A builder of flexographic presses for water-based inks needs a drive for each roller: a servo motor with a gearbox, complete with its mount. It must keep the print in register through run-up, long runs and short corrections back and forth. It lifts nothing. Paper dust settles everywhere, presses are washed down, and nobody will clean fans or filters. A failed motor must come off without opening the gears.

The press frame has four bored seats, 20 mm wide and 6 mm deep, with holes for M12 screws. They stand 102 × 202 mm apart, centred 13 mm beside the roller's axis. The roller's keyed 40 mm journal stands 70 mm out of the frame.

The motor is also sold alone, on the standard 180 mm servo face: 114.3 mm centring, four holes on a 200 mm circle, plain shaft 42 × 113 mm. The gearbox is also sold for other motors; its output face has a 130 mm centring and four 11 mm holes on a 185 mm circle. The cabinet gives 380 V three-phase (25 A, 65 A for seconds) and 5 V with RS-485, through size 20 circular plugs with six and seventeen contacts.

The maker builds motors and gearboxes. Its stamping dies give one piece a stroke, and hardened gear teeth go out for finishing.

| Target | Value |
|---|---|
| Yearly volume | 2,400 |
| Power; ratio | 7.5 kW; 5:1 |
| Output torque | 233 N·m rated, 575 peak |
| Output speed | up to 600 rpm |
| Load across the shaft's middle | 9 kN; bearings 20,000 h at 100 rpm |
| Play at the output | 6 arcmin at most |
| Room, without cables | 850 mm from the frame; from the axis 100 mm to each side, 230 up, 135 down |
| Mass with mount | 75 kg at most |
| Surroundings | IP65; full rating without pause in still air of 40 °C |
| Factory cost | 1,500 euros at most |

# The design

## What the roller asks

1. **Load cases.** 7.5 kW at 1,500 rpm is 48 N·m at the motor; times 5 at 97% efficiency, that gives 233 N·m. The peak needs 575 / (5 × 0.97) = 119 N·m, and 600 rpm at the output means 3,000 at the motor. The other case is 9 kN across the shaft. Nothing hangs on the roller, so there is no brake.

## Five times the torque on one axis

2. **Planetary gears.** The motor below has a 176 mm core for 48 N·m. Driving directly, it would need 176 × 233 / 48 = 854 mm, more than the whole room. A single offset pair with a 30 mm pinion puts the whole peak, 119 / 0.015 = 7.9 kN, on one mesh and on the pinion's bearings, and moves the motor 90 mm off the axis. One planetary stage stays in line: sun 24, three planets of 36, ring 96 teeth, module 1.25, ratio 1 + 96/24 = 5. Each sun mesh carries 119 / 0.015 / 3 = 2.6 kN at peak.

3. **Ring cut in its housing.** The roots lie at Ø123 and the M8 threads begin at Ø145. A separate ring would have to be fitted and locked in the 11 mm between. One 42CrMo4 piece avoids that and saves cost.

4. **Play.** Each mesh has 0.03 mm of backlash and the needles 0.015 mm: 0.045 / 37.5 = 1.2 mrad, or 4.1 arcmin.

5. **Output bearings.** Carrier and shaft are one forging in two tapered roller bearings, back to back. The 9 kN loads them with 15.6 and 6.6 kN. The 32011 X lasts (81/15.6)^(10/3) × 10⁶ / 6,000 = 40,000 h at 100 rpm. A 6011 ball bearing there (29.6 kN) would last about 1,100 h. A ground spacer sets the preload, and a nut clamps it.

6. **A sun with a free end.** The sun is pressed into a hub that runs in a 6011. Clamped to the motor shaft, this line already has three bearings. A fourth in the carrier would fight every error of the casing joints, so the planets centre the sun. The gearbox's three spigots are h7, which in H7 bores leaves 0.08 mm of play at most.

## A motor that comes off alone

7. **Clamped, not keyed.** A slit hub grips the plain 42 mm shaft under a clamp ring. A key would add play and have to be lined up blind. The M10 clamp screw is reached through a plugged hole on top. A separate adapter fits the motor's face, so another motor with the same shaft changes only that piece.

8. **Winding.** Twelve tooth coils face ten poles. A distributed winding would have longer, crossing end turns. The core is a chain of hinged teeth, wound opened out and then rolled shut. Two paths share 25 A, so two Ø1.25 wires carry 12.5 / 2.45 = 5.1 A/mm². With an estimated 0.202 Wb of flux linkage, torque is 1.5 × 5 × 0.202 × 35.4 = 54 N·m, less skew and iron loss. Peak torque is estimated at 120 N·m at 65 A. The winding induces about 195 V at 1,500 rpm, so the drive must weaken the field toward 3,000.

9. **Rotor.** Forty magnets lie under a glass band, with 1.05 mm of air gap. Half the sheets are turned over, which skews the poles by 3° against cogging. A 6309 locates the shaft; a 6207 floats against a wave spring.

## Dust and water out, heat in

10. **Closed casing.** A fan would clog, so the casing sheds heat by its surface alone. Lip seals, O-rings and gaskets are FKM for the hot casing. The encoder board reports its temperature, and the drive must be set to trip at 120 °C.

11. **Aluminium casing.** The adapter alone weighs about 3 kg; in steel it would be near 9.

## Hanging from the frame

12. **Plate and four bars.** A cast bell would need a pattern, and windows to reach the coupling. Four Ø45 bars of C45 cost less and leave it within reach. At 190 mm they hold the 150 mm bellows coupling with 18 and 22 mm to spare. The coupling takes 750 N·m at peak. The 9 kN and peak torque together bend a bar's end with up to 345 N·m, if the plate is taken as rigid. Its M12 screw pulls with 60 kN, under which a Ø32 bar's shoulder would open at about 334 N·m. At Ø45 the shoulder bears from Ø20.6 to Ø43.8 and opens at 60 × (43.8² + 20.6²) / (8 × 43.8) = 401 N·m, 16% above the load. For that load the screw must keep 60 × 345 / 401 = 52 kN.

13. **Guard.** Bare, the turning coupling could catch a hand or a sleeve. Two halves of bent 2 mm aluminium sheet enclose it from plate to frame. Two M5 screws in the plate's edge hold each half, so it comes off only with a tool. No gap is wider than 3 mm, and the seam below lets washing water out.

14. **Cables.** Elbow plugs keep the top at 204 mm. Three phase leads and three earth wires run inside the rear shield, with slack for soldering. Six encoder wires loop behind the board, so the cover lifts off before they are unplugged.

## Making

- Motor housing: 6063 extrusion, whose rails take the tie screws. Input housing: hollow 6061 extrusion.
- Front shield: A356, gravity die-cast. Rear shield and encoder cover: A380, die-cast with draft; the shield's larger screw holes are cored.
- Adapter and output housing: 6061 bar, turned and milled.
- Stator and rotor sheets: stamped M400-50A. The rotor sheet fits inside the stator's bore, but at one piece a stroke it needs its own strip.
- Insulation: moulded PPS caps, extruded PPS wedges, die-cut polyester liners.
- Sun and planets: 16MnCr5, hobbed 0.08 mm full, case-hardened, ground outside. Ring: broached 0.05 mm full, induction-hardened, honed outside.
- Motor shaft, hub and clamp ring: turned 42CrMo4. Carrier: forged 42CrMo4. Planet pins: hardened 100Cr6. Nut, spacer, balance rings and bars: turned C45.
- Mounting plate and bearing retainer: laser-cut S235. Coupling guard: laser-cut and bent 5754 sheet. Encoder tether: bent 301 strip. Encoder board: FR4. Gaskets: die-cut FKM.
- Bought: bearings, seals, magnets, encoder, receptacles, plugs, coupling, springs and screws.

## Assembly and service

1. Line, wind and close the stator, impregnate it, and shrink the housing on.
2. Build and balance the rotor; fit it in the front shield, then in the stator.
3. Add the rear shield, encoder, board and cover.
4. Put planets and carrier in the gear housing; add output housing, spacer, cone, nut and seal.
5. Bolt the gear stage to the plate and bars; add the input housing with hub and sun, the clamp ring and the adapter.
6. Slide the motor in, tighten four M12 screws, then the clamp screw, and plug the hole. Service reverses this step.
7. Fit the key, the coupling and the plugs. M12 screws of class 10.9 through the press frame, tightened to 60 kN like the plate's, hold the bars. Once the coupling is clamped to the journal, screw on the guard.

## Check

| Target | Verdict |
|---|---|
| 2,400 a year | to be tested; at one piece a stroke, 704 sheets a motor take 1.7 million strokes |
| 7.5 kW; 5:1 | ratio met; power to be tested |
| 233 / 575 N·m | to be tested; the motor's peak has almost no margin, and magnets above 100 °C give less, so the longer core must add some |
| 600 rpm | to be tested, with a weakened field |
| 9 kN, 20,000 h | bearings met, 40,000 h; mount not shown: the bars' shoulders open at 401 N·m and the load with peak torque brings 345, but on a rigid plate and at the full 60 kN; to be worked out with the plate's give and the scatter in tightening, then tested |
| 6 arcmin | 4.1 by calculation; to be tested |
| Print in register | not shown: the error from play, twist and control has to be worked out at the roller, then tested |
| Room | met: 766 of 850 mm long, 94 of 100 to each side, 204 of 230 up, 128 of 135 down |
| Frame and faces | met: Ø19.97 × 5 spigots, 102 × 202 apart and 13 off the axis; 70 − 22 = 48 mm of journal in the coupling; motor 114.3, 200 and 42 × 113; gearbox 130, 185 and 11 |
| 75 kg | not shown: about 68.5 kg is partly an estimate; the model's masses have to be added up |
| IP65 | to be tested |
| Full rating at 40 °C | missed: the trip is estimated to come above 194 to 213 N·m at 300 rpm |
| 1,500 euros | not costed, which must be done before release; served by the extrusions, the ring in its housing and the plain bars |

One thing must change:

- Full rating needs still air below about 21 to 31 °C, or a light draught. For 40 °C the motor needs a longer core and housing, to lose less in the copper and shed more heat; the length has to be worked out within the 84 mm and roughly 6.5 kg to spare, then proved in a hot run. Turning the bars down to Ø32 between their ends would free about 4 kg more.

Weak spots, the last three still open:

- At 300 rpm under 9 kN the output bearing's life falls to about 13,000 h; the 20,000 h are asked at 100 rpm.
- Above about 103 °C the output bearing's cup loses its grip in the aluminium and may creep. If the housing's temperature, still to be worked out, can pass that, the cup needs a steel seat.
- The clamp screw's hole leaves only 1.7 mm to the ring's bore. The stress there has to be calculated, and the screw moved outward if it is too high.
- The 15 mm mounting plate gives a little, which shifts the bars' bending toward the press frame. Once a bar's end there takes 401 / (2 × 345) = 58% of it instead of half, its shoulder can open at peak torque under 9 kN; if it takes that much, the plate must be thicker.

The model below still has the short motor. I won't release it until that is put right and the open points are settled.

design.py (build123d, millimetres) builds the pieces and their assembly, and ends with product, the parts list, where each made piece names the folder of its shop programs. Its other words: bodies: what moves as one, the first standing still; joins: how the copies of a body hold; joints: a tree, each at 0 in the pose drawn; couples: gears, screws, belts and cables; cables: drawn only; order: each copy with the way it comes from, and how far; show: about six seconds of the product at work; stands: false if it is held, hung or bolted down; mounted: what a wall, door or bench holds; planet: wheels on a carrier; part_of: the larger machine; in_place: wound, tied or threaded where it sits; carries: the load of its use; yearly: how many are made in a year; spec: the ratings, loads, sizes and flows of such a product; drives: what moves each axis; tools: tool points with their payload; tolerances: datums, sizes and fits that matter, by piece. Part 1 of 4:

FILE: design.py
"""Geared servo drive: a 7.5 kW permanent-magnet motor on a 5:1 planetary gearbox, on its mounting plate.

Each piece is built with the main axis as its own Z, its Y up and its X away from the viewer.
In the product that axis runs along x; x = 0 is the motor's flange face, and the output points to -x.
"""

import math
from dataclasses import dataclass
from functools import cache

from build123d import *


# ---------------------------------------------------------------- outlines and holes

class R(float):
    """A corner of an outline that is rounded to this radius; a plain number there is a chamfer."""


@dataclass(frozen=True)
class Drilling:
    """A hole: d to its depth, with a metric thread, a counterbore (seat), a reamed wall or a flat floor."""
    d: float
    depth: float
    tap: float = 0
    tap_depth: float = 0
    seat: float = 0
    seat_depth: float = 0
    reamed: bool = False
    flat: bool = False


def polar(radius, angle):
    return radius * math.cos(math.radians(angle)), radius * math.sin(math.radians(angle))


def turned_by(point, angle):
    c, s = polar(1, angle)
    return point[0] * c - point[1] * s, point[0] * s + point[1] * c


def around(point, count):
    """The point and its copies at even steps about the axis."""
    return [turned_by(point, 360 * k / count) for k in range(count)]


def corners(outline):
    """The outline with its corners broken, as (x, y, r): r is the radius of the arc that ends there, positive to the left."""
    path = []
    for k, (x, y, *edge) in enumerate(outline):
        if not edge:
            path.append((x, y, 0))
            continue
        here = Vector(x, y)
        back, ahead = ((Vector(*outline[i % len(outline)][:2]) - here).normalized() for i in (k - 1, k + 1))
        size, radius = edge[0], 0
        if isinstance(size, R):
            size, radius = size / math.tan(math.radians(back.get_angle(ahead)) / 2), math.copysign(size, ahead.cross(back).Z)
        start, end = here + back * size, here + ahead * size
        path += [(start.X, start.Y, 0), (end.X, end.Y, radius)]
    return path


def drawn(outline, plane=Plane.XY):
    """The sketch inside a closed outline of (x, y) or (x, y, chamfer or R) corners."""
    path = corners(outline)
    with BuildSketch(plane) as sketch:
        with BuildLine():
            for (*start, _), (*end, radius) in zip(path[-1:] + path, path):
                if radius:
                    RadiusArc(tuple(start), tuple(end), -radius)
                elif math.dist(start, end) > 1e-6:
                    Line(tuple(start), tuple(end))
        make_face()
    return sketch.sketch


def lathed(outline):
    """The half section of a round piece, from (diameter, z) corners."""
    return drawn([(d / 2, *rest) for d, *rest in outline], Plane.XZ)


@cache
def drilled(hole):
    """The room that a hole takes, from its mouth at z = 0 downward."""
    mouth = hole.seat or hole.tap or hole.d
    wall = [(mouth + 2 * EDGE, 0), (mouth, -EDGE)]
    if hole.seat:
        wall += [(hole.seat, -hole.seat_depth), (hole.tap or hole.d, -hole.seat_depth)]
    if hole.tap:
        wall += [(hole.tap, -hole.tap_depth), (hole.d, -hole.tap_depth)]
    wall += [(hole.d, -hole.depth)]
    if hole.reamed:
        wall += [(hole.d - REAM_STOCK, -hole.depth), (hole.d - REAM_STOCK, -hole.depth - REAM_ROOM)]
    d, floor = wall[-1]
    tip = floor if hole.flat else floor - d / 2 * math.tan(math.radians(90 - DRILL_POINT / 2))
    with BuildPart() as room:
        revolve(lathed([(0, 0), *wall, (0, tip)]), Axis.Z)
    return room.part


def on_rear(z, points):
    """Places for holes in a face at z that looks toward +Z."""
    return [Location((x, y, z)) for x, y in points]


def on_front(z, points):
    """Places for holes in a face at z that looks toward -Z."""
    return [Location((x, y, z), (180, 0, 0)) for x, y in points]


def on_top(y, points):
    """Places for holes at (X, Z) in a face at height y that looks up."""
    return [Location((x, y, z), (-90, 0, 0)) for x, z in points]


def on_sides(x, points):
    """Places for holes at (Y, Z) in the side faces at x and -x, those at x first."""
    return [Rot(Z=turn) * Location((x, y, z), (0, 90, 0)) for turn in (0, 180) for y, z in points]


def on_rim(d, z, angles):
    """Places for holes at z that point to the axis from the diameter d."""
    return [Rot(Z=angle) * Location((d / 2, 0, z), (0, 90, 0)) for angle in angles]


def ramp(d, z, way):
    """The mouth of a bore that an O-ring enters, from its face at z toward way (1 or -1)."""
    return [(d + 2 * RAMP_L * math.tan(math.radians(RAMP_ANGLE)), z), (d, z + way * RAMP_L)]


def ring_groove(d, start, way, inside=False):
    """An O-ring's groove in a shaft or bore of diameter d, as (diameter of its floor, from, to)."""
    return d + (2 if inside else -2) * O_GROOVE_DEPTH, *sorted((start, start + way * O_GROOVE_W))


# ---------------------------------------------------------------- sizes

EDGE = 0.3  # chamfer at the mouth of a hole, and on cut edges that a hand meets
LEAD_IN = 0.6  # chamfer of spigots, bores and seats
DRILL_POINT, REAM_STOCK, REAM_ROOM = 140, 0.1, 0.6
CAST_STOCK, POURED_STOCK, OUTER_DRAFT, INNER_DRAFT = 0.6, 1, 1, 2
SPIGOT_L, SPIGOT_PLAY = 7.5, 0.06
REGISTER_PLAY = 0.02  # the middle of h7, on the gearbox's three spigots, which put the sun on the carrier's axis
O_RING_CORD, O_GROOVE_W, O_GROOVE_DEPTH, O_GROOVE_AT, RAMP_L, RAMP_ANGLE = 2, 2.7, 1.5, 2.2, 2, 20  # ISO 3601-2
BEARING_GRIP, CONE_GRIP, KEY_GRIP = 0.01, 0.025, 0.03  # k5 journals, m5 under the cones, P9 keyway
CUP_GRIP = 0.09
SEAT_GRIP, SEAL_GRIP = 0.03, 0.2  # N7 seats, a lip seal's rubber coat
DOWEL_D, DOWEL_L = 6, 12  # m6 in H7
DOWEL_HOLE = Drilling(DOWEL_D, DOWEL_L / 2 + 0.5, reamed=True)
DOWEL_PLAY = 0.3  # round a dowel's free end: the spigot centres the joint, and the dowel only clocks it
CLOCKING_HOLE = Drilling(DOWEL_D + DOWEL_PLAY, DOWEL_HOLE.depth)
M8_THROUGH, M8_SEAT, M8_SEAT_DEPTH = 9, 14, 9
SHAFT_END_THREAD = Drilling(14, 38, tap=16, tap_depth=32)
WASHERS = {8: (8.4, 16, 1.6), 10: (10.5, 20, 2), 12: (13, 24, 2.5)}  # ISO 7089: bore, outside, thickness
SPRING_WASHERS = {5: (5.1, 9.2, 1.2), 10: (10.2, 18.1, 2.2), 12: (12.2, 21.1, 2.5)}  # DIN 127 B

# Bearings and seals: bore, outside, width
FRONT_BEARING, REAR_BEARING = (45, 100, 25), (35, 72, 17)  # 6309, 6207
INPUT_BEARING = (55, 90, 18)  # 6011
# Two tapered roller bearings, back to back, take 15.6 and 6.6 kN of the 9 kN on the shaft: 40,000 h at 100 rpm
OUTPUT_BEARING, CARRIER_BEARING = (55, 90, 23), (101.6, 134.94, 15.9)  # 32011 X, C 81 kN; LL420549/LL420510, C 60 kN
OUTPUT_CUP, CARRIER_CUP = (17.5, 78, 86.5), (11.9, 123, 129)  # width, and both ends of the raceway
NEEDLE_CAGE, THRUST_WASHER = (20, 30, 30), (20, 35, 1)  # K 20x30x30, AS 2035
MOTOR_SEAL, INPUT_SEAL, OUTPUT_SEAL = (45, 62, 7), (55, 80, 8), (75, 100, 10)  # DIN 3760
ROTOR_CLIP, HUB_CLIP, BORE_CLIP = (42.5, 52, 1.75), (52, 63, 2), (80, 93.5, 2)  # DIN 471 45 and 55; a spiral ring for a bore of 90
CLAMP_CLIP = (45.5, 55.5, 1.75)  # DIN 471 48
CLIP_PLAY = 0.1

# Motor flange: the 180 mm servo standard, pilot 114.3 h7, four holes on a 200 mm circle
FLANGE, FLANGE_T, FLANGE_CORNER = 180, 20, 20
PILOT_D, PILOT_L, PILOT_PLAY = 114.3, 3.2, 0.03
FLANGE_BOLTS = around(polar(100, 45), 4)
FLANGE_HOLE = Drilling(13.5, FLANGE_T + 1)

# Motor housing: a tube with eight rails; the front and rear tie screws take the rails in turn
HOUSING_X, HOUSING_L, BODY_D = FLANGE_T, 230, 176
RAIL_IN, RAIL_OUT, RAIL_EDGE, RAIL_ROOT = 36.5, 55, 1, 2
TIE_X, TIE_Y = 45.5, 82
FRONT_TIES, REAR_TIES = around((-TIE_X, TIE_Y), 4), around((TIE_X, TIE_Y), 4)
FRONT_DOWEL, REAR_DOWEL, REAR_DOWEL_SUNK = REAR_TIES[2], FRONT_TIES[2], 8
REAR_DOWEL_SEAT = Drilling(DOWEL_D, REAR_DOWEL_SUNK + 0.5, reamed=True)
TIE_THREAD = Drilling(6.8, 25, tap=8, tap_depth=21)
LIFTING_HOLES = [(TIE_X, 45), (-TIE_X, 190)]
LIFTING_THREAD = Drilling(6.8, 16, tap=8, tap_depth=14)  # for DIN 580 M8 eye bolts, whose shank is 13 long
PLATE_X, PLATE_L, PLATE_W = 138, 56, 37  # rating plate
LABEL_X, LABEL_L, LABEL_W = 232, 30, 52

# Stator: a chain of twelve hinged teeth, each with its own coil
# The bonded stack is opened out straight, which leaves 20 between the shoes and 6 between full coils for the winding nozzle,
# and is rolled shut when it is wound. 33 turns a tooth give 50 N m at 25 A and 120 N m at 65 A with the magnets at 100 C.
# They induce 195 V between lines at 1,500 rpm; from about 2,500 rpm up the drive weakens the field.
STATOR_D, STATOR_BORE, SLOTS = 168, 102, 12
STATOR_GRIP = 0.3  # shrink fit, with the housing at 170 C; it holds the peak torque with the motor at its hottest
SHEET_T, SHEETS = 0.5, 352
STACK_X, STACK_L = 54, SHEET_T * SHEETS
TOOTH_W, SHOE_AT, SHOE_L, SLOT_FLOOR, SLOT_MOUTH = 15, 54.5, 4, 73, 3
SLOT_ANGLES = [360 * (k + 0.5) / SLOTS for k in range(SLOTS)]
HINGE_WEB, HINGE_HOLE, END_NOTCH = 0.6, 1.2, 3
HINGE_AT = (STATOR_D + STATOR_GRIP - HINGE_HOLE) / 2 - HINGE_WEB
LANCE_W = 0.01  # the yoke is lanced between the teeth with no gap, and is drawn with this one
PEG_AT, PEG_D, PEG_L = 78.5, 3, 3
LINER_T, LINER_BEND, LINER_FLAP, LINER_OVERHANG = 0.25, 0.5, 4, 2  # flaps and overhang give the wire its creepage to the iron
LINER_L = STACK_L + 2 * LINER_OVERHANG
WEDGE_WEB, WEDGE_PLAY, WEDGE_OVERHANG = 1, 0.05, 11  # the web runs on between the end turns
WEDGE_L = STACK_L + 2 * WEDGE_OVERHANG
SADDLE_T, CHEEK_T, INNER_CHEEK, OUTER_CHEEK = LINER_OVERHANG + 1.5, 1.6, (TOOTH_W + 2 * SHOE_L, 11.5), (34, 15.5)  # insulator; cheeks: width, height
COIL_FROM, COIL_TO, COIL_GAP = SHOE_AT + 0.5, SLOT_FLOOR - 0.5, WEDGE_WEB / 2 + LINER_T + 0.06
EXTRUDED_BORE, STATOR_STOP = 165, 166
HOUSING_SEAT = [*ramp(STATOR_D, HOUSING_L, -1), (STATOR_D, STACK_X - HOUSING_X), (STATOR_STOP, STACK_X - HOUSING_X), (STATOR_STOP, 14)]
HOUSING_REGISTER = [(STATOR_D, 10), *ramp(STATOR_D, 0, 1)[::-1]]

# Rotor: ten poles in four rows; half of the sheets lie turned over, which skews it by twice KEY_SKEW
POLES, MAGNET_ROWS, KEY_SKEW = 10, 4, 1.5
ROTOR_FLAT, MAGNET_W, MAGNET_T, MAGNET_EDGE, BAND_T = 44.5, 25, 5, 2, 0.45
ROTOR_SEAT, ROTOR_PLAY, ROTOR_KEY_W, ROTOR_KEY_DEPTH = 52, 0.04, 8, 3
ROTOR_HOLE_D, ROTOR_HOLE_AT = 11, 35
RING_D, RING_T, RING_GRIP = 88, 6, 0.07  # steel, to keep its grip when hot, and below the magnets; drilled to suit when the rotor is balanced
ROTOR_KEYWAY = (STACK_X - RING_T + 1, STACK_X + STACK_L + RING_T)

# Front shield
FRONT_BEARING_X = 8
RETAINER_X = FRONT_BEARING_X + FRONT_BEARING[2]
RETAINER_NIP = 0.2  # the outer ring stands so far out of its boss: the retainer dishes and clamps it with about 3 kN, hot or cold
FRONT_BOSS_TOP = RETAINER_X - RETAINER_NIP
RETAINER_D, RETAINER_BORE, RETAINER_T, RETAINER_HOLE = 130, 86, 3, 5.5
RETAINER_SCREWS = around(polar(57.5, 45), 4)
RETAINER_THREAD = Drilling(4.2, 14, tap=5, tap_depth=11)
SHIELD_ROOM_D, FRONT_WEB, FRONT_BOSS_D, RIB_T, FRONT_RIBS, SCREW_BOSS_D = 159, 5, 109, 4, 8, 11
NOTCH_W, NOTCH_DEPTH = 18, 13
FRONT_TIE_HOLE = Drilling(M8_THROUGH, FLANGE_T - NOTCH_DEPTH + 1)
SEAL_FLOOR = MOTOR_SEAL[2] - PILOT_L

# Rear shield; z = 0 is its joint face
REAR_X, REAR_L = HOUSING_X + HOUSING_L, 32
LUG_T, SCREW_LUG_T, SCALLOP_D = 5, 11, 17
FIN_PITCH, FIN_GAP, FIN_GAPS = 8, 5, 8
REAR_WEB, REAR_HUB_D, REAR_BOSS_D, REAR_WALL = 1, 127, 83, 4.5
REAR_BEARING_AT = 5
WAVE_SPRING, WAVES, WAVE_SPRING_H = (61, 71, 0.7), 4, 3  # 150 N/mm, pressed by 1.7: 260 N at 1,030 MPa
REAR_FLOOR = REAR_BEARING_AT + REAR_BEARING[2] + WAVE_SPRING_H
BLOCK_W, BLOCK_FROM, BLOCK_TO, BLOCK_TOP, BLOCK_FOOT, BLOCK_CORNER = 44, 1, 41, 112, 84, 3
BLOCK_SLOPE = (BLOCK_TO - BLOCK_FROM) * math.tan(math.radians(OUTER_DRAFT))
BLOCK_OUTLINE = [(x, z, R(BLOCK_CORNER)) for x, z in ((-BLOCK_W / 2, BLOCK_FROM), (BLOCK_W / 2, BLOCK_FROM),
                                                      (BLOCK_W / 2 - BLOCK_SLOPE, BLOCK_TO), (BLOCK_SLOPE - BLOCK_W / 2, BLOCK_TO))]
POWER_SOCKET_AT = (BLOCK_FROM + BLOCK_TO) / 2
REAR_TIE_HOLE = Drilling(M8_THROUGH, SCREW_LUG_T + 1)
REAR_DOWEL_HOLE = Drilling(CLOCKING_HOLE.d, LUG_T + 1.5)
REAR_RIBS, REAR_RIB_TOP, COVER_BOSS_TOP, SMALL_BOSS_D, WELL_W = 6, 10, 16, 8, 32
LUG_DIMPLES = around((50, 73), 4)
EARTH_STUD, EARTH_THREAD = polar(50, 120), Drilling(4.2, 11.5, tap=5, tap_depth=9.5)

# Encoder cover; z = 0 is the floor of its recess in the rear shield
COVER_SEAT = 30
COVER_X, COVER_L = REAR_X + COVER_SEAT, 50
COVER_D, COVER_WALL, COVER_RIB_D, COVER_RIB_T, COVER_RIBS = 75, 3.5, 84, 2.6, 24
COVER_FLANGE_D, COVER_FLANGE_T = 120, 5
COVER_BLOCK_W, COVER_BLOCK_TOP, COVER_BLOCK_WALL, COVER_PAD_FROM, ENCODER_SOCKET_AT = 42, 50, 8.5, 9, 30
COVER_SCREWS = around(polar(54.5, 45), 4)
COVER_THREAD, COVER_HOLE = Drilling(3.3, 11.5, tap=4, tap_depth=9), Drilling(4.5, COVER_FLANGE_T + 1)
COVER_RING_D = 95  # bore of the O-ring

# Receptacles: MIL-DTL-5015 shell 20, thread 1 1/4-18 UNEF
SOCKET_W, SOCKET_T, SOCKET_PITCH, SOCKET_THREAD, SOCKET_L, SOCKET_BORE, SOCKET_TAIL = 38, 3, 29.4, 31.75, 19, 25, 9
SOCKET_SCREWS = around((SOCKET_PITCH / 2, SOCKET_PITCH / 2), 4)
SOCKET_HOLE_D, SOCKET_SCREW_HOLE = 29, 3.2
SOCKET_SCREW_THREAD = Drilling(2.5, 6, tap=3, tap_depth=5)  # blind, so that no water gets past the gasket
GASKET_W, GASKET_CORNER, GASKET_T, GASKET_SET = 39, 4, 1, 0.85
SIZE_8, SIZE_16 = 3.6, 1.6  # contacts for 46 A and 13 A
POWER_PINS = {name: (*polar(8.5 if k % 2 else 5.5, 30 + 60 * k), SIZE_16 if k % 2 else SIZE_8) for k, name in enumerate("ABCDEF")}  # insert 20-22
ENCODER_PINS = {name: (*p, SIZE_16) for name, p in zip("ABCDEFGHJKLMNPRST", [*around((0, 9), 10), *around((4.6, 0), 6), (0, 0)])}  # insert 20-29
ELBOW_FROM, ELBOW_R, ELBOW_D, GLAND_D, GLAND_FROM, GLAND_TO = 50, 25, 24, 29, 24, 57
POWER_CABLE_D, ENCODER_CABLE_D, ENCODER_PLUG_TURN = 14, 8, -8

# Encoder, its tether and its board
TETHER_T, TETHER_H, TETHER_BEND, TETHER_D, TETHER_BORE, TETHER_LEG_W, TETHER_KNEE, TETHER_TIP = 0.3, 5, 1.2, 41, 16, 10, 23, 32.5
TETHER_FEET, TETHER_EYES, TETHER_HOLE = around((29, 0), 2), around((0, 16.5), 2), 3.2
TETHER_THREAD = Drilling(2.5, 7, tap=3, tap_depth=6)
ENCODER_D, ENCODER_L, ENCODER_POST, ENCODER_FOOT = 48, 20, 3, 1  # on its two feet it leaves the tether room to flex
ENCODER_X = COVER_X + TETHER_H + ENCODER_FOOT
TAPER_D, TAPER_L, TAPER, CENTRE_SCREW_AT = 9.25, 12, 0.1, 14
BOARD_D, BOARD_T, BOARD_HOLE, BOARD_SCREWS = 48, 1.6, 2.7, around((20, 0), 2)
BOARD_X = ENCODER_X + ENCODER_L + ENCODER_POST
BOARD_SOCKET, HEAD_SOCKET = (0, 18), (0, -17)

# Motor shaft: 42 h6 x 113, plain for the clamp hub
SHAFT_D, SHAFT_L, SHAFT_END_X, SHAFT_TAIL_D = 42, 113, ENCODER_X - 3, 24
REAR_BEARING_X = REAR_X + REAR_BEARING_AT
CENTRE_THREAD = Drilling(3.3, 30, tap=4, tap_depth=27)
ROTOR_CLIP_GROOVE = (ROTOR_CLIP[0], FRONT_BEARING_X - ROTOR_CLIP[2] - CLIP_PLAY, FRONT_BEARING_X)
SEAL_LAND_D, SEAL_LAND_FROM, SEAL_LAND_TO = MOTOR_SEAL[0] - 0.06, -4, FRONT_BEARING_X - 1  # hardened; the bearing passes over it without touching
SHAFT_FRONT = [(SHAFT_D, -SHAFT_L, 1), (SHAFT_D, SEAL_LAND_FROM - 3), (SEAL_LAND_D, SEAL_LAND_FROM), (SEAL_LAND_D, SEAL_LAND_TO),
               (FRONT_BEARING[0] + BEARING_GRIP, FRONT_BEARING_X), (FRONT_BEARING[0] + BEARING_GRIP, RETAINER_X), (55, RETAINER_X, LEAD_IN), (55, 40), (60, 40, LEAD_IN)]
SHAFT_REAR = [(60, STACK_X - RING_T, LEAD_IN), (ROTOR_SEAT, STACK_X - RING_T), (ROTOR_SEAT, ROTOR_KEYWAY[1], 1), (44, ROTOR_KEYWAY[1]),
              (44, REAR_BEARING_X, LEAD_IN), (REAR_BEARING[0] + BEARING_GRIP, REAR_BEARING_X), (REAR_BEARING[0] + BEARING_GRIP, REAR_BEARING_X + REAR_BEARING[2], 1),
              (SHAFT_TAIL_D, REAR_BEARING_X + REAR_BEARING[2]), (SHAFT_TAIL_D, SHAFT_END_X, LEAD_IN)]
SHAFT_SOCKET = [(TAPER_D, SHAFT_END_X, EDGE), (TAPER_D - TAPER * (TAPER_L + 1), SHAFT_END_X - TAPER_L - 1)]

# Gearbox housings, from the motor outward
BOX, BOX_CORNER_D, BARREL_D, SEAM = 150, 200, 168, 0.7
ADAPTER_L, ADAPTER_T, ADAPTER_CORNER_D = 61, 23, 236
INPUT_X, INPUT_L, CONE_L = -ADAPTER_L, 83, 27
GEAR_HOUSING_X, GEAR_HOUSING_L = INPUT_X - INPUT_L, 60
OUTPUT_X, OUTPUT_NECK, OUTPUT_FLANGE_T, OUTPUT_CORNER_D = GEAR_HOUSING_X - GEAR_HOUSING_L, 9, 18, 203
OUTPUT_L = OUTPUT_NECK + OUTPUT_FLANGE_T
OUTPUT_EDGE_STOP = BARREL_D / 2 + 4  # the ears' chamfers end at this radius, short of the neck
OUTPUT_PILOT_D, OUTPUT_PILOT_L = 130, 15
OUTPUT_BOLTS, OUTPUT_HOLE, FLUTE_D = around(polar(92.5, 45), 4), Drilling(11, OUTPUT_FLANGE_T + 1), 26
ACCESS_AT, ACCESS_HOLE = (22, -21), Drilling(17, 36, flat=True)
PLUG_GRIP, PLUG_BORE = 0.6, 10  # the rubber plug in that hole
ADAPTER_THREAD = Drilling(10.2, ADAPTER_T + 7, tap=12, tap_depth=ADAPTER_T + 4)
ADAPTER_SCREWS, ADAPTER_DOWEL = around(polar(82, 45), 4), polar(63, 270)
ADAPTER_HOLE = Drilling(M8_THROUGH, ADAPTER_L + 1, seat=M8_SEAT, seat_depth=27)
INPUT_THREAD = Drilling(6.8, 23, tap=8, tap_depth=19)
BOX_SCREWS, BOX_DOWEL = around(polar(76.5, 32), 4) + around(polar(76.5, 58), 4), polar(76, 294)
INPUT_HOLE = Drilling(M8_THROUGH, INPUT_L + 1, seat=M8_SEAT, seat_depth=M8_SEAT_DEPTH)
OUTPUT_SCREW_HOLE = Drilling(M8_THROUGH, OUTPUT_L + 1, seat=M8_SEAT, seat_depth=M8_SEAT_DEPTH)
BOX_THREAD = Drilling(6.8, GEAR_HOUSING_L / 2, tap=8, tap_depth=19)
REGISTER_D, CLAMP_ROOM_D, ADAPTER_BORE, RECESS_DEPTH = 140, 104, 94, 6
FLANGE_RING_D = 120  # bore of the O-ring under the motor's flange

# Gears, greased for life: ratio 1 + 96 / 24 = 5; z = 0 of sun, planets, pins and carrier is the middle of the teeth
# After hardening, the flanks of sun and planets are ground and the ring's are honed: 0.03 a mesh and the needles' play give 4 arcmin at the output
MODULE, PRESSURE_ANGLE, BACKLASH, NEEDLE_PLAY = 1.25, 20, 0.015, 0.015
SUN_TEETH, PLANET_TEETH, PLANETS = 24, 36, 3
RING_TEETH = SUN_TEETH + 2 * PLANET_TEETH
RATIO = 1 + RING_TEETH / SUN_TEETH
GEAR_X, PLANET_W, SUN_W = -180, 30, 31
PLANET_ANGLES = [90 + 360 * k / PLANETS for k in range(PLANETS)]
PLANET_CENTRES = [polar(MODULE * (SUN_TEETH + PLANET_TEETH) / 2, angle) for angle in PLANET_ANGLES]
RING_BORE = MODULE * (RING_TEETH - 1.8)  # tips shortened to clear the planets' roots

# Carrier with the output shaft: 40 k6 with a DIN 6885 key
CARRIER_D, CARRIER_BORE, CARRIER_FRONT, CARRIER_LIP_D, CARRIER_LIP = 100, 42, -26, 111, 3
WINDOW_W, WINDOW_L, WINDOW_FLOOR, WINDOW_CORNER = 56, PLANET_W + 2 * THRUST_WASHER[2] + 0.2, 9, 6.5
CARRIER_BEARING_AT = 16.2
CARRIER_REAR = CARRIER_BEARING_AT + CARRIER_BEARING[2] + CARRIER_LIP
CUP_AT = -7  # in the output housing
CONE_AT = OUTPUT_X + CUP_AT - GEAR_X
SPACER = (OUTPUT_BEARING[0] + 0.2, 64, CARRIER_FRONT - CONE_AT)  # ground to suit, for 0.03 of preload
NUT_AT, NUT_L, NUT_THREAD, NUT_PITCH = CONE_AT - OUTPUT_BEARING[2], 22, 54, 1.5
NUT_PILOT_D, NUT_PILOT_L, NUT_PILOT_PLAY, NUT_LAND_L, NUT_NOSE_D = OUTPUT_BEARING[0], 10, 0.03, 7, 72
NUT_HOLES, NUT_HOLE = around(polar(31.5, 45), 4), Drilling(5, 5)
NUT_SCREWS, NUT_SCREW_AT, NUT_SCREW_L, NUT_SCREW_THREAD = (90, 270), -17, 8, Drilling(4.2, 14, tap=5, tap_depth=12)
OUTPUT_SHAFT_D, OUTPUT_SHAFT_L, OUTPUT_KEY_L = 40, 80, 70
KEY_W, KEY_H, KEYWAY_DEPTH = 12, 8, 5
OUTPUT_SHOULDER = NUT_AT - NUT_L - 1
OUTPUT_TIP = OUTPUT_SHOULDER - OUTPUT_SHAFT_L
OUTPUT_KEYWAY = (OUTPUT_TIP + 5, OUTPUT_TIP + 5 + OUTPUT_KEY_L)
NUT_RELIEF = (NUT_THREAD - 2.4, NUT_AT - NUT_PILOT_L - 3, NUT_AT - NUT_PILOT_L)
NUT_GROOVE = ring_groove(NUT_PILOT_D, NUT_AT - O_GROOVE_AT, -1)
PIN_D, PIN_TIP_D, PIN_GRIP = NEEDLE_CAGE[0], 16, 0.035
PLANET_BORE = NEEDLE_CAGE[1] + PIN_GRIP + NEEDLE_PLAY
CARRIER_STUB = [(OUTPUT_SHAFT_D + BEARING_GRIP, OUTPUT_TIP, 1), (OUTPUT_SHAFT_D + BEARING_GRIP, OUTPUT_SHOULDER, R(1)), (NUT_THREAD, OUTPUT_SHOULDER, 1.2),
                (NUT_THREAD, NUT_RELIEF[2])]
CARRIER_JOURNAL = [(NUT_PILOT_D - NUT_PILOT_PLAY, NUT_RELIEF[2] + 1), (NUT_PILOT_D - NUT_PILOT_PLAY, NUT_AT - 1), (OUTPUT_BEARING[0] + CONE_GRIP, NUT_AT),
                   (OUTPUT_BEARING[0] + CONE_GRIP, CARRIER_FRONT, R(1.5))]
CARRIER_CAGE = [(CARRIER_D, CARRIER_FRONT, 1), (CARRIER_D, CARRIER_BEARING_AT - 2), (CARRIER_BEARING[0] + CONE_GRIP, CARRIER_BEARING_AT),
                (CARRIER_BEARING[0] + CONE_GRIP, CARRIER_REAR - CARRIER_LIP), (CARRIER_LIP_D, CARRIER_REAR - CARRIER_LIP)]
CARRIER_LIP_EDGE = [(CARRIER_LIP_D, CARRIER_REAR, LEAD_IN)]
CARRIER_ROOM = [(CARRIER_BORE, CARRIER_REAR, LEAD_IN), (CARRIER_BORE, -WINDOW_L / 2)]
PIN_OUTLINE = [(PIN_TIP_D + PIN_GRIP, CARRIER_FRONT + 0.5, LEAD_IN), (PIN_TIP_D + PIN_GRIP, -WINDOW_L / 2), (PIN_D + PIN_GRIP, -WINDOW_L / 2, EDGE),
               (PIN_D + PIN_GRIP, CARRIER_REAR - 0.5, LEAD_IN)]
NUT_OUTSIDE = [(OUTPUT_SEAL[0], 0, EDGE), (OUTPUT_SEAL[0], -NUT_LAND_L), (NUT_NOSE_D, -NUT_LAND_L - 4), (NUT_NOSE_D, -NUT_L, LEAD_IN)]
NUT_PILOT = [*ramp(NUT_PILOT_D, 0, -1), (NUT_PILOT_D, -NUT_PILOT_L)]
NUT_BORE = [(NUT_THREAD, -NUT_L, LEAD_IN), (NUT_THREAD, -NUT_PILOT_L - 0.5), *NUT_PILOT[::-1]]
SPACER_OUTLINE = [(SPACER[0], 0, EDGE), (SPACER[1], 0, EDGE), (SPACER[1], SPACER[2], EDGE), (SPACER[0], SPACER[2], 1.6)]

# Input hub, clamp ring and sun; z = 0 of the hub is its mouth
HUB_X, HUB_L, HUB_NECK_D, HUB_NECK_L, HUB_PLAY, HUB_SLIT = -66, 84, 48, 26, 0.02, 2
INPUT_BEARING_X, INPUT_SEAL_X = -108, -96  # their motor sides
HUB_SEAT = INPUT_BEARING_X - HUB_X
HUB_CLIP_GROOVE = (HUB_CLIP[0], HUB_SEAT, HUB_SEAT + HUB_CLIP[2] + CLIP_PLAY)
SUN_SHANK_D, SUN_SHANK_L, SUN_GRIP, SUN_COLLAR_D = 22, 34, 0.05, 26  # both ground: the fit holds three times the peak torque
SUN_SHOULDER = HUB_X - HUB_L - GEAR_X
HUB_REAR = [(HUB_NECK_D, 0, LEAD_IN), (HUB_NECK_D, -HUB_NECK_L), (INPUT_BEARING[0] + BEARING_GRIP, -HUB_NECK_L, 1.5),
            (INPUT_BEARING[0] + BEARING_GRIP, HUB_SEAT - INPUT_BEARING[2]), (63, HUB_SEAT - INPUT_BEARING[2], LEAD_IN)]
HUB_FRONT = [(63, HUB_SEAT - INPUT_BEARING[2] - 4, LEAD_IN), (39, HUB_SEAT - INPUT_BEARING[2] - 4, R(2)), (39, -HUB_L, 1)]
HUB_BORE = [(SUN_SHANK_D, -HUB_L, 1), (SUN_SHANK_D, -SHAFT_L - HUB_X - 2), (SHAFT_D + HUB_PLAY, -SHAFT_L - HUB_X - 2), (SHAFT_D + HUB_PLAY, 0, LEAD_IN)]
CLAMP_D, CLAMP_W, CLAMP_SCREW_AT, CLAMP_SEAT = 86, 20, 31, 12
CLAMP_TURN = 8  # brings the clamp screw under the access hole
CLAMP_SEAT_D, CLAMP_HOLE, CLAMP_THREAD = 17, 10.5, 10
# A circlip keeps the loose ring on the hub, and a pin in a notch keeps its slit on the hub's; turned over, the ring doesn't go home
CLAMP_CLIP_GROOVE = (CLAMP_CLIP[0], CLAMP_W - HUB_NECK_L + CLIP_PLAY, CLAMP_W - HUB_NECK_L + CLAMP_CLIP[2] + 2 * CLIP_PLAY)
CLAMP_PIN, CLAMP_PIN_AT, CLAMP_PIN_TIP = (4, 20), 15, SHAFT_D / 2 + 1
CLAMP_PIN_HOLE = Drilling(CLAMP_PIN[0], (CLAMP_D - HUB_NECK_D) / 2 + 2, reamed=True)
HUB_NOTCH_W, HUB_NOTCH_END = CLAMP_PIN[0] + 0.3, CLAMP_PIN_AT - HUB_NECK_L - 3
BALANCE_HOLES, BALANCE_HOLE = [polar(33, angle) for angle in (160, 200, 250)], Drilling(10, CLAMP_W + 1)
SUN_TIP_D, PLANET_TIP_D = MODULE * (SUN_TEETH + 2), MODULE * (PLANET_TEETH + 2)
SUN_FRONT = [(SUN_TIP_D, -SUN_W / 2, LEAD_IN)]  # a free end: the sun overhangs the input bearing, and the three planets centre it
SUN_REAR = [(SUN_TIP_D, SUN_W / 2, LEAD_IN), (SUN_COLLAR_D, SUN_W / 2, R(1)), (SUN_COLLAR_D, SUN_SHOULDER, EDGE), (SUN_SHANK_D + SUN_GRIP, SUN_SHOULDER, R(0.8)),
            (SUN_SHANK_D + SUN_GRIP, SUN_SHOULDER + SUN_SHANK_L, 1)]

# Mounting plate on four stand-off bars; z = 0 is the face that takes the gearbox
MOUNT_X, MOUNT_T, MOUNT_W, MOUNT_H, MOUNT_EDGE = OUTPUT_X - OUTPUT_L, 15, 176, 250, 1
MOUNT_CORNER, BAR_SHIFT = 4, 13
GUARD_T, GUARD_BEND, GUARD_PLAY, GUARD_SEAM, GUARD_GAP = 2, 2, 0.5, 3, 2  # play over the plate, seam between the halves, gap to the press's frame
AXIS_HEIGHT = MOUNT_H / 2 + GUARD_PLAY + GUARD_T
BAR_L = 190
BAR_D, BAR_FLATS, BAR_FLAT_AT, BAR_FLAT_L = 45, 41, BAR_L / 2, 25  # under 60 kN the shoulders stay shut to 401 N m; the load brings 345
BARS = [(BAR_SHIFT + 51 * side, 101 * level) for level in (1, -1) for side in (-1, 1)]
# A spigot at each end of a bar stands in a bored seat of the plate and of the press's frame, which puts the axis within 0.15 of the roller's.
BAR_SPIGOT_D, BAR_SPIGOT_L, BAR_SPIGOT_PLAY = 20, 5, 0.03
BAR_END = [(BAR_SPIGOT_D - BAR_SPIGOT_PLAY, BAR_SPIGOT_L, LEAD_IN), (BAR_SPIGOT_D - BAR_SPIGOT_PLAY, 0), (BAR_D, 0, LEAD_IN)]
BAR_FAR_END = [(d, -BAR_L - z, *edge) for d, z, *edge in BAR_END]
BAR_SEAT = Drilling(BAR_SPIGOT_D, BAR_SPIGOT_L + 0.5, flat=True)
BAR_HOLE, BAR_THREAD = Drilling(13.5, MOUNT_T + 1), Drilling(10.2, 38, tap=12, tap_depth=33)
MOUNT_THREAD = Drilling(8.5, MOUNT_T + 6, tap=10, tap_depth=MOUNT_T + 3)
MOUNT_OUTLINE = [(x * MOUNT_W / 2, y * MOUNT_H / 2, MOUNT_CORNER) for x, y in ((1, -1), (1, 1), (-1, 1), (-1, -1))]
GUARD_SCREWS = [(-80, -MOUNT_T / 2), (80, -MOUNT_T / 2)]
GUARD_HOLE, GUARD_THREAD = Drilling(5.5, GUARD_T + 1), Drilling(4.2, 14, tap=5, tap_depth=11)
COUPLING_X, COUPLING_D, COUPLING_L, COUPLING_HUB_D = -264, 122, 150, 116
COUPLING_HUB, COUPLING_RING, COUPLING_SEAM = 50, 34, 40  # from each end: where the bellows begins, its end ring begins, and the seam in that ring
COUPLING_SEAT, COUPLING_SCREWS = 14, [(-36, -14), (-36, 14 - COUPLING_L)]


def spigot(d, z, way, play=SPIGOT_PLAY):
    """A spigot that stands out of the face at z, toward way (1 or -1), and its O-ring groove as (diameter, from, to)."""
    return [(d - play, z), (d - play, z + way * SPIGOT_L, LEAD_IN)], ring_groove(d, z + way * O_GROOVE_AT, way)


def groove(d, start, end, open_to):
    """The section of a groove with its floor at d, open toward the diameter open_to."""
    return lathed([(d, start), (open_to, start), (open_to, end), (d, end)])


def face_groove(bore, z):
    """The section of an O-ring's groove in a face at z that looks toward +Z."""
    return groove(bore, z - O_GROOVE_DEPTH, z, bore + 2 * O_GROOVE_W)


# Turned faces of the shields, the cover and the gearbox housings, as (diameter, z, chamfer)
BEYOND = 270  # a diameter that lies outside every piece
FRONT_SPIGOT, FRONT_GROOVE = spigot(STATOR_D, FLANGE_T, 1)
FRONT_PILOT = [(PILOT_D - PILOT_PLAY, -PILOT_L, LEAD_IN), (PILOT_D - PILOT_PLAY, 0)]
FRONT_SEAL_BORE = [(MOTOR_SEAL[1], SEAL_FLOOR), (MOTOR_SEAL[1], -PILOT_L, LEAD_IN)]
FRONT_BORE = [(FRONT_BEARING[1] - SEAT_GRIP, FRONT_BOSS_TOP, LEAD_IN), (FRONT_BEARING[1] - SEAT_GRIP, FRONT_BEARING_X), (RETAINER_BORE, FRONT_BEARING_X),
              (RETAINER_BORE, FRONT_WEB + 0.5), (54, FRONT_WEB + 0.5), (54, SEAL_FLOOR)]
REAR_SPIGOT, REAR_GROOVE = spigot(STATOR_D, 0, -1)
REAR_BORE = [(SHAFT_TAIL_D + 2, COVER_SEAT), (SHAFT_TAIL_D + 2, REAR_FLOOR), (REAR_BEARING[1] + 0.01, REAR_FLOOR), (REAR_BEARING[1] + 0.01, REAR_WEB, LEAD_IN)]
# An O-ring in the seat keeps the rear and the input bearing centred and from creeping when the aluminium is hot
REAR_CREEP_GROOVE = ring_groove(REAR_BEARING[1], REAR_BEARING_AT + REAR_BEARING[2] / 2, 1, inside=True)
REAR_RECESS = [(COVER_FLANGE_D + 4 * EDGE, REAR_L + EDGE), (COVER_FLANGE_D, REAR_L - EDGE), (COVER_FLANGE_D, COVER_SEAT)]
COVER_RIM = [(COVER_FLANGE_D - 0.1, 0, LEAD_IN), (COVER_FLANGE_D - 0.1, COVER_FLANGE_T + 1)]
ADAPTER_SPIGOT, ADAPTER_GROOVE = spigot(CLAMP_ROOM_D, -ADAPTER_L, -1, REGISTER_PLAY)
ADAPTER_OUTSIDE = [*ADAPTER_SPIGOT[::-1], (BOX_CORNER_D, -ADAPTER_L, SEAM), (BOX_CORNER_D, -ADAPTER_T), (ADAPTER_CORNER_D, -ADAPTER_T, EDGE), (ADAPTER_CORNER_D, 0, EDGE)]
ADAPTER_INSIDE = [(PILOT_D + PILOT_PLAY, 0, LEAD_IN), (PILOT_D + PILOT_PLAY, -RECESS_DEPTH), (ADAPTER_BORE, -RECESS_DEPTH, EDGE), (ADAPTER_BORE, -ADAPTER_L - SPIGOT_L)]
INPUT_SPIGOT, INPUT_GROOVE = spigot(REGISTER_D, -INPUT_L, -1, REGISTER_PLAY)
INPUT_SEAT = INPUT_BEARING_X - INPUT_X
INPUT_CREEP_GROOVE = ring_groove(INPUT_BEARING[1], INPUT_SEAT - INPUT_BEARING[2] / 4, -1, inside=True)
BORE_CLIP_GROOVE = (BORE_CLIP[1], INPUT_SEAT - INPUT_BEARING[2] - BORE_CLIP[2] - CLIP_PLAY, INPUT_SEAT - INPUT_BEARING[2])
INPUT_OUTSIDE = [*INPUT_SPIGOT[::-1], (BARREL_D, -INPUT_L), (BOX_CORNER_D, CONE_L - INPUT_L), (BOX_CORNER_D, 0, SEAM)]
INPUT_REAR_BORE = [*ramp(CLAMP_ROOM_D, 0, -1), (CLAMP_ROOM_D, INPUT_SEAL_X - INPUT_X), (INPUT_SEAL[1], INPUT_SEAL_X - INPUT_X, LEAD_IN),
                   (INPUT_SEAL[1], INPUT_SEAL_X - INPUT_X - INPUT_SEAL[2]), (77, INPUT_SEAL_X - INPUT_X - INPUT_SEAL[2])]
INPUT_FRONT_BORE = [(77, INPUT_SEAT), (INPUT_BEARING[1] - SEAT_GRIP, INPUT_SEAT), (INPUT_BEARING[1] - SEAT_GRIP, -73, 1), (132, -73),
                    (132, -INPUT_L - SPIGOT_L, EDGE)]
RING_SHOULDER = GEAR_X + CARRIER_BEARING_AT - GEAR_HOUSING_X
RING_FROM, RING_TO, RING_RELIEF_D = GEAR_X - WINDOW_L / 2 - GEAR_HOUSING_X, RING_SHOULDER - 1, 127
CARRIER_SEAT_D, CARRIER_SEAT_FROM = CARRIER_BEARING[1] - SEAT_GRIP, RING_SHOULDER + CARRIER_CUP[0]
GEAR_REAR_BORE = [*ramp(REGISTER_D, 0, -1), (REGISTER_D, CARRIER_SEAT_FROM), (CARRIER_SEAT_D, CARRIER_SEAT_FROM, LEAD_IN), (CARRIER_SEAT_D, RING_SHOULDER),
                  (RING_RELIEF_D, RING_SHOULDER), (RING_RELIEF_D, RING_TO), (RING_BORE, RING_TO, LEAD_IN)]
GEAR_FRONT_BORE = [(RING_BORE, RING_FROM, LEAD_IN), (REGISTER_D, RING_FROM), *ramp(REGISTER_D, -GEAR_HOUSING_L, 1)[::-1]]
OUTPUT_SPIGOT, OUTPUT_GROOVE = spigot(REGISTER_D, 0, 1, REGISTER_PLAY)
OUTPUT_FACE = -OUTPUT_L - OUTPUT_PILOT_L
OUTPUT_SEAL_AT = OUTPUT_FACE + OUTPUT_SEAL[2] + 1.5
OUTPUT_FRONT = [(OUTPUT_PILOT_D - SPIGOT_PLAY, OUTPUT_FACE, 1), (OUTPUT_PILOT_D - SPIGOT_PLAY, -OUTPUT_L), (OUTPUT_CORNER_D, -OUTPUT_L, EDGE)]
OUTPUT_REAR = [(OUTPUT_CORNER_D, -OUTPUT_NECK, EDGE), (BARREL_D, -OUTPUT_NECK), (BARREL_D, 0, EDGE), *OUTPUT_SPIGOT]
OUTPUT_REAR_BORE = [(110, SPIGOT_L, EDGE), (110, CUP_AT + 4), (80, CUP_AT + 4, EDGE)]
OUTPUT_FRONT_BORE = [(80, CUP_AT), (OUTPUT_BEARING[1] - CUP_GRIP, CUP_AT), (OUTPUT_BEARING[1] - CUP_GRIP, OUTPUT_SEAL_AT, 1), (OUTPUT_SEAL[1], OUTPUT_SEAL_AT), (OUTPUT_SEAL[1], OUTPUT_FACE, LEAD_IN)]


# ---------------------------------------------------------------- motor casing

def railed_section(rails):
    """The motor's outline: the round body with a rail toward each of the given tie screws."""
    with BuildSketch() as section:
        Circle(BODY_D / 2)
        for k in range(4):
            for side, ties in ((-1, FRONT_TIES), (1, REAR_TIES)):
                if ties[k] in rails:
                    rail = [(RAIL_IN, RAIL_OUT), (RAIL_OUT, RAIL_OUT), (RAIL_OUT, FLANGE / 2, R(RAIL_EDGE)), (RAIL_IN, FLANGE / 2, R(RAIL_EDGE))]
                    add(drawn([(*turned_by((side * x, y), 90 * k), *edge) for x, y, *edge in rail[::side]]))
        fillet([v for v in section.vertices() if abs(math.hypot(v.X, v.Y) - BODY_D / 2) < 0.01 and abs(v.Y) > 1], RAIL_ROOT)
    return section.sketch

def make_motor_housing():
    with BuildPart() as housing:
        extrude(railed_section(FRONT_TIES + REAR_TIES), HOUSING_L, dir=(0, 0, 1))
        revolve(lathed([(BEYOND, 0), (BEYOND, HOUSING_L), *HOUSING_SEAT, *HOUSING_REGISTER]), Axis.Z, mode=Mode.INTERSECT)
        with Locations(*on_front(0, FRONT_TIES), *on_rear(HOUSING_L, REAR_TIES)):
            add(drilled(TIE_THREAD), mode=Mode.SUBTRACT)
        with Locations(*on_front(0, [FRONT_DOWEL])):
            add(drilled(DOWEL_HOLE), mode=Mode.SUBTRACT)
        with Locations(*on_rear(HOUSING_L, [REAR_DOWEL])):
            add(drilled(REAR_DOWEL_SEAT), mode=Mode.SUBTRACT)
        with Locations(*on_top(FLANGE / 2, LIFTING_HOLES)):
            add(drilled(LIFTING_THREAD), mode=Mode.SUBTRACT)
    return housing.part


@cache
def front_shield_casting():
    s, top = POURED_STOCK, FLANGE_T + POURED_STOCK
    with BuildPart() as casting:
        with BuildSketch(Plane.XY.offset(top)):
            RectangleRounded(FLANGE, FLANGE, FLANGE_CORNER)
        extrude(amount=-top - s, taper=OUTER_DRAFT)
        Cylinder(SHIELD_ROOM_D / 2 + 2, 3 * FLANGE_T, mode=Mode.SUBTRACT)
        # pocketed pilot, web, bearing boss, rim and spigot
        revolve(lathed([
            (51.6, FRONT_WEB + 1.5), (52, SEAL_FLOOR - s), (MOTOR_SEAL[1] - 2.5 * s, SEAL_FLOOR - s), (MOTOR_SEAL[1] - 2 * s, -PILOT_L - s), (71, -PILOT_L - s),
            (72, 1, R(1.5)), (104, 1, R(1.5)), (105, -PILOT_L - s), (PILOT_D + 2 * s, -PILOT_L - s), (PILOT_D + 2.5 * s, -s), (STATOR_D + 2.5 * s, -s),
            (STATOR_D + 2.5 * s, top), (STATOR_D + 2 * s, top + SPIGOT_L), (SHIELD_ROOM_D, top + SPIGOT_L), (SHIELD_ROOM_D - 1.5, FRONT_WEB, R(2)),
            (FRONT_BOSS_D + 2, FRONT_WEB, R(2)), (FRONT_BOSS_D, FRONT_BOSS_TOP + s), (FRONT_BEARING[1] - 2 * s, FRONT_BOSS_TOP + s), (FRONT_BEARING[1] - 3.5 * s, FRONT_BEARING_X + s),
            (RETAINER_BORE - 2 * s, FRONT_BEARING_X + s), (RETAINER_BORE - 2.5 * s, FRONT_WEB + 1.5)]), Axis.Z)
        with BuildSketch(Plane.XY.offset(FRONT_WEB - 1)):  # ribs
            with PolarLocations((FRONT_BOSS_D + SHIELD_ROOM_D) / 4, FRONT_RIBS):
                Rectangle((SHIELD_ROOM_D - FRONT_BOSS_D) / 2 + 4, RIB_T + 0.5)
        extrude(amount=FLANGE_T - FRONT_WEB, taper=INNER_DRAFT)
        with BuildSketch(Plane.XY.offset(FRONT_WEB - 1)):  # bosses of the retainer's screws
            with Locations(RETAINER_SCREWS):
                Circle(SCREW_BOSS_D / 2 + 1)
        extrude(amount=FRONT_BOSS_TOP + s - FRONT_WEB + 1, taper=INNER_DRAFT)
        with BuildSketch(Plane.XY.offset(-s)):  # notches for the heads of the tie screws
            with PolarLocations(0, 4):
                with Locations((-TIE_X, TIE_Y + NOTCH_W / 2)):
                    SlotCenterToCenter(NOTCH_W, NOTCH_W, rotation=90)
        extrude(amount=NOTCH_DEPTH + s, taper=INNER_DRAFT, mode=Mode.SUBTRACT)
        with BuildSketch(Plane.XY.offset(-s)):  # cored bolt holes
            with Locations(FLANGE_BOLTS):
                Circle(FLANGE_HOLE.d / 2 - s)
        extrude(amount=top + s, taper=INNER_DRAFT, mode=Mode.SUBTRACT)
    return casting.part


def make_front_shield():
    with BuildPart() as shield:
        add(front_shield_casting())
        revolve(lathed([*FRONT_SEAL_BORE, *FRONT_PILOT, (BEYOND, 0), (BEYOND, FLANGE_T), *FRONT_SPIGOT, (RETAINER_D + 10, FLANGE_T + SPIGOT_L),
                        (RETAINER_D + 10, FRONT_BOSS_TOP), *FRONT_BORE]), Axis.Z, mode=Mode.INTERSECT)
        revolve(groove(*FRONT_GROOVE, BODY_D), Axis.Z, mode=Mode.SUBTRACT)
        with Locations(*on_rear(FLANGE_T, FLANGE_BOLTS)):
            add(drilled(FLANGE_HOLE), mode=Mode.SUBTRACT)
        with Locations(*on_rear(FLANGE_T, FRONT_TIES)):
            add(drilled(FRONT_TIE_HOLE), mode=Mode.SUBTRACT)
        with Locations(*on_rear(FLANGE_T, [FRONT_DOWEL])):
            add(drilled(CLOCKING_HOLE), mode=Mode.SUBTRACT)
        with Locations(*on_rear(FRONT_BOSS_TOP, RETAINER_SCREWS)):
            add(drilled(RETAINER_THREAD), mode=Mode.SUBTRACT)
    return shield.part


@cache
def rear_shield_casting():
    s, fin_zone = CAST_STOCK, FIN_PITCH * FIN_GAPS + FIN_PITCH - FIN_GAP
    with BuildPart() as casting:
        # drum with the spigot in front and the cover's recess behind
        revolve(lathed([
            (SHAFT_TAIL_D + 1, REAR_FLOOR - s), (REAR_BEARING[1] - 3 * s, REAR_FLOOR - s), (REAR_BEARING[1] - s, REAR_WEB - s), (REAR_BOSS_D - 3, REAR_WEB - s),
            (REAR_BOSS_D - 2, REAR_WEB), (SHIELD_ROOM_D - 1, REAR_WEB, 0.8), (SHIELD_ROOM_D, -SPIGOT_L - s), (STATOR_D + s, -SPIGOT_L - s), (STATOR_D + 2 * s, -s),
            (BODY_D, -s), (BODY_D - 1.2, REAR_L, R(1)), (COVER_FLANGE_D - s, REAR_L), (COVER_FLANGE_D - 2 * s, COVER_SEAT + s), (SHAFT_TAIL_D, COVER_SEAT + s)]), Axis.Z)
        # lugs that end the rails; those that take a screw are thicker
        for ties, thickness in ((FRONT_TIES, LUG_T), (REAR_TIES, SCREW_LUG_T)):
            with BuildSketch(Plane.XY.offset(-s)):
                add(railed_section(ties))
                Circle(BODY_D / 2 - 2, mode=Mode.SUBTRACT)
                with PolarLocations(0, 4):
                    with Locations((math.copysign((RAIL_IN + RAIL_OUT) / 2, ties[0][0]), TIE_Y)):
                        Rectangle(RAIL_OUT - RAIL_IN, FLANGE / 2 - RAIL_IN, mode=Mode.INTERSECT)
            extrude(amount=thickness + s, taper=OUTER_DRAFT)
        with BuildSketch(Plane.XY.offset(REAR_L)):  # room for the screws' washers
            with Locations(REAR_TIES):
                Circle(SCALLOP_D / 2 + 0.7)
        extrude(amount=SCREW_LUG_T - REAR_L, taper=INNER_DRAFT, mode=Mode.SUBTRACT)
        with BuildSketch(Plane.XY.offset(REAR_L)):  # gaps between the fins
            with GridLocations(1, FIN_PITCH, 1, FIN_GAPS):
                Rectangle(FLANGE + 10, FIN_GAP + 0.4)
            Circle(REAR_HUB_D / 2, mode=Mode.SUBTRACT)
        extrude(amount=LUG_T - REAR_L, taper=1.5, mode=Mode.SUBTRACT)
        with BuildSketch(Plane.XY.offset(REAR_L)) as pockets:  # pockets between hub and skirt
            Circle(BODY_D / 2 - REAR_WALL - 1)
            Circle(REAR_HUB_D / 2, mode=Mode.SUBTRACT)
            Rectangle(FLANGE, fin_zone, mode=Mode.SUBTRACT)
            Rectangle(WELL_W + 4, FLANGE, align=(Align.CENTER, Align.MIN), mode=Mode.SUBTRACT)
            with PolarLocations(FLANGE / 2, 2, 250, 80):
                Rectangle(FLANGE / 2, RIB_T - 1, mode=Mode.SUBTRACT)
            fillet(pockets.vertices(), 1.5)
        extrude(amount=REAR_WEB + RIB_T - 0.5 - REAR_L, taper=INNER_DRAFT, mode=Mode.SUBTRACT)
        # block of the power receptacle, which overhangs the rear face
        with BuildSketch(Plane.XZ.offset(-BLOCK_FOOT)):
            add(drawn(BLOCK_OUTLINE))
        extrude(amount=BLOCK_FOOT - BLOCK_TOP - s)
        extrude(drawn([(BLOCK_FOOT, REAR_L), (BLOCK_FOOT + 4, BLOCK_TO + 1), (BLOCK_FOOT - 1, BLOCK_TO + 1), (BLOCK_FOOT - 1, REAR_L)], Plane.YZ),
                BLOCK_W, both=True, mode=Mode.SUBTRACT)
        with BuildSketch(Plane.XY.offset(REAR_WEB)) as room:  # room round the bearing boss, and the leads' way up to the block
            Circle(REAR_HUB_D / 2 - REAR_WALL)
            with BuildSketch(mode=Mode.ADD):
                Rectangle(WELL_W - 1, FLANGE, align=(Align.CENTER, Align.MIN))
                Circle(SHIELD_ROOM_D / 2 - 2, mode=Mode.INTERSECT)
            Circle(REAR_BOSS_D / 2, mode=Mode.SUBTRACT)
            fillet([v for v in room.vertices() if v.Y > 1], 2.5)
        extrude(amount=REAR_FLOOR - REAR_WEB, taper=INNER_DRAFT, mode=Mode.SUBTRACT)
        with BuildSketch(Plane.XY.offset(REAR_FLOOR + 0.5)):  # ribs, one with the boss of the earth screw
            with PolarLocations((REAR_BOSS_D + REAR_HUB_D) / 4 - 2, REAR_RIBS):
                Rectangle((REAR_HUB_D - REAR_BOSS_D) / 2 - 2, RIB_T + 0.5)
            with Locations(EARTH_STUD):
                Circle(SMALL_BOSS_D / 2 + 1)
        extrude(amount=REAR_RIB_TOP - REAR_FLOOR - 0.5, taper=INNER_DRAFT)
        with BuildSketch(Plane.XY.offset(REAR_FLOOR + 0.5)):  # bosses of the cover's screws
            with PolarLocations(math.hypot(*COVER_SCREWS[0]) + 1.5, 4, 45):
                SlotCenterToCenter(3, SMALL_BOSS_D + 0.5)
        extrude(amount=COVER_BOSS_TOP - REAR_FLOOR - 0.5, taper=INNER_DRAFT)
        with BuildSketch(Plane.XY.offset(-s)):  # dimples that core the roots of the thick lugs
            with Locations(LUG_DIMPLES):
                Circle(RIB_T / 2)
        extrude(amount=SCREW_LUG_T - RIB_T, taper=2 * INNER_DRAFT, mode=Mode.SUBTRACT)
        for hole, z, way, points in ((REAR_TIE_HOLE, SCREW_LUG_T, -1, REAR_TIES), (COVER_THREAD, COVER_SEAT + s, -1, COVER_SCREWS), (EARTH_THREAD, REAR_RIB_TOP, 1, [EARTH_STUD])):
            with BuildSketch(Plane.XY.offset(z)):  # cored leads of the holes
                with Locations(points):
                    Circle(hole.d / 2 - 0.15)
            extrude(amount=way * hole.depth, taper=1.5, mode=Mode.SUBTRACT)
        add(power_socket_core(), mode=Mode.SUBTRACT)
    return casting.part


@cache
def power_socket_core():
    """The well under the power receptacle, which steps down into the leads' way."""
    mouth = Plane.XZ.offset(-BLOCK_TOP - CAST_STOCK)
    with BuildSketch() as well:
        Rectangle(WELL_W, WELL_W)
        with Locations(SOCKET_SCREWS):
            Circle(SMALL_BOSS_D / 2 - 1, mode=Mode.SUBTRACT)
        fillet(well.vertices(), 1.2)
    with BuildPart() as core:
        with BuildSketch(mouth):
            with Locations((0, POWER_SOCKET_AT)):
                add(well.sketch)
        extrude(amount=BLOCK_TOP + CAST_STOCK - SHIELD_ROOM_D / 2 + 6, taper=OUTER_DRAFT)
        step = [(BLOCK_FOOT + 7, BLOCK_TO), (BLOCK_FOOT + 7, REAR_L - REAR_WALL, R(1)), (BLOCK_FOOT - 20, REAR_L - REAR_WALL - 1), (BLOCK_FOOT - 20, BLOCK_TO)]
        extrude(drawn(step, Plane.YZ), BLOCK_W, both=True, mode=Mode.SUBTRACT)
    return core.part


def make_rear_shield():
    with BuildPart() as shield:
        add(rear_shield_casting())
        revolve(lathed([*REAR_BORE, (SHIELD_ROOM_D - 6, REAR_WEB), (SHIELD_ROOM_D - 6, -SPIGOT_L), *REAR_SPIGOT[::-1], (BEYOND, 0), (BEYOND, BLOCK_TO + 1),
                        (REAR_RECESS[0][0], BLOCK_TO + 1), *REAR_RECESS]), Axis.Z, mode=Mode.INTERSECT)
        revolve(groove(*REAR_GROOVE, BODY_D), Axis.Z, mode=Mode.SUBTRACT)
        revolve(groove(*REAR_CREEP_GROOVE, REAR_BEARING[1] - 1), Axis.Z, mode=Mode.SUBTRACT)
        revolve(face_groove(COVER_RING_D, COVER_SEAT), Axis.Z, mode=Mode.SUBTRACT)
        with Locations((0, BLOCK_TOP, POWER_SOCKET_AT)):
            Box(BLOCK_W + 2, 2, BLOCK_W + 2, align=(Align.CENTER, Align.MIN, Align.CENTER), mode=Mode.SUBTRACT)
        chamfer(shield.faces().sort_by(Axis.Y)[-1].outer_wire().edges(), EDGE)
        with Locations(*on_top(BLOCK_TOP, [(x, POWER_SOCKET_AT + z) for x, z in SOCKET_SCREWS])):
            add(drilled(SOCKET_SCREW_THREAD), mode=Mode.SUBTRACT)
        with Locations(*on_front(0, REAR_TIES)):
            add(drilled(REAR_TIE_HOLE), mode=Mode.SUBTRACT)
        with Locations(*on_front(0, [REAR_DOWEL])):
            add(drilled(REAR_DOWEL_HOLE), mode=Mode.SUBTRACT)
        with Locations(*on_front(REAR_RIB_TOP, [EARTH_STUD])):
            add(drilled(EARTH_THREAD), mode=Mode.SUBTRACT)
        with Locations(*on_rear(COVER_SEAT, COVER_SCREWS)):
            add(drilled(COVER_THREAD), mode=Mode.SUBTRACT)
        with Locations(*on_rear(COVER_SEAT, TETHER_FEET)):
            add(drilled(TETHER_THREAD), mode=Mode.SUBTRACT)
    return shield.part
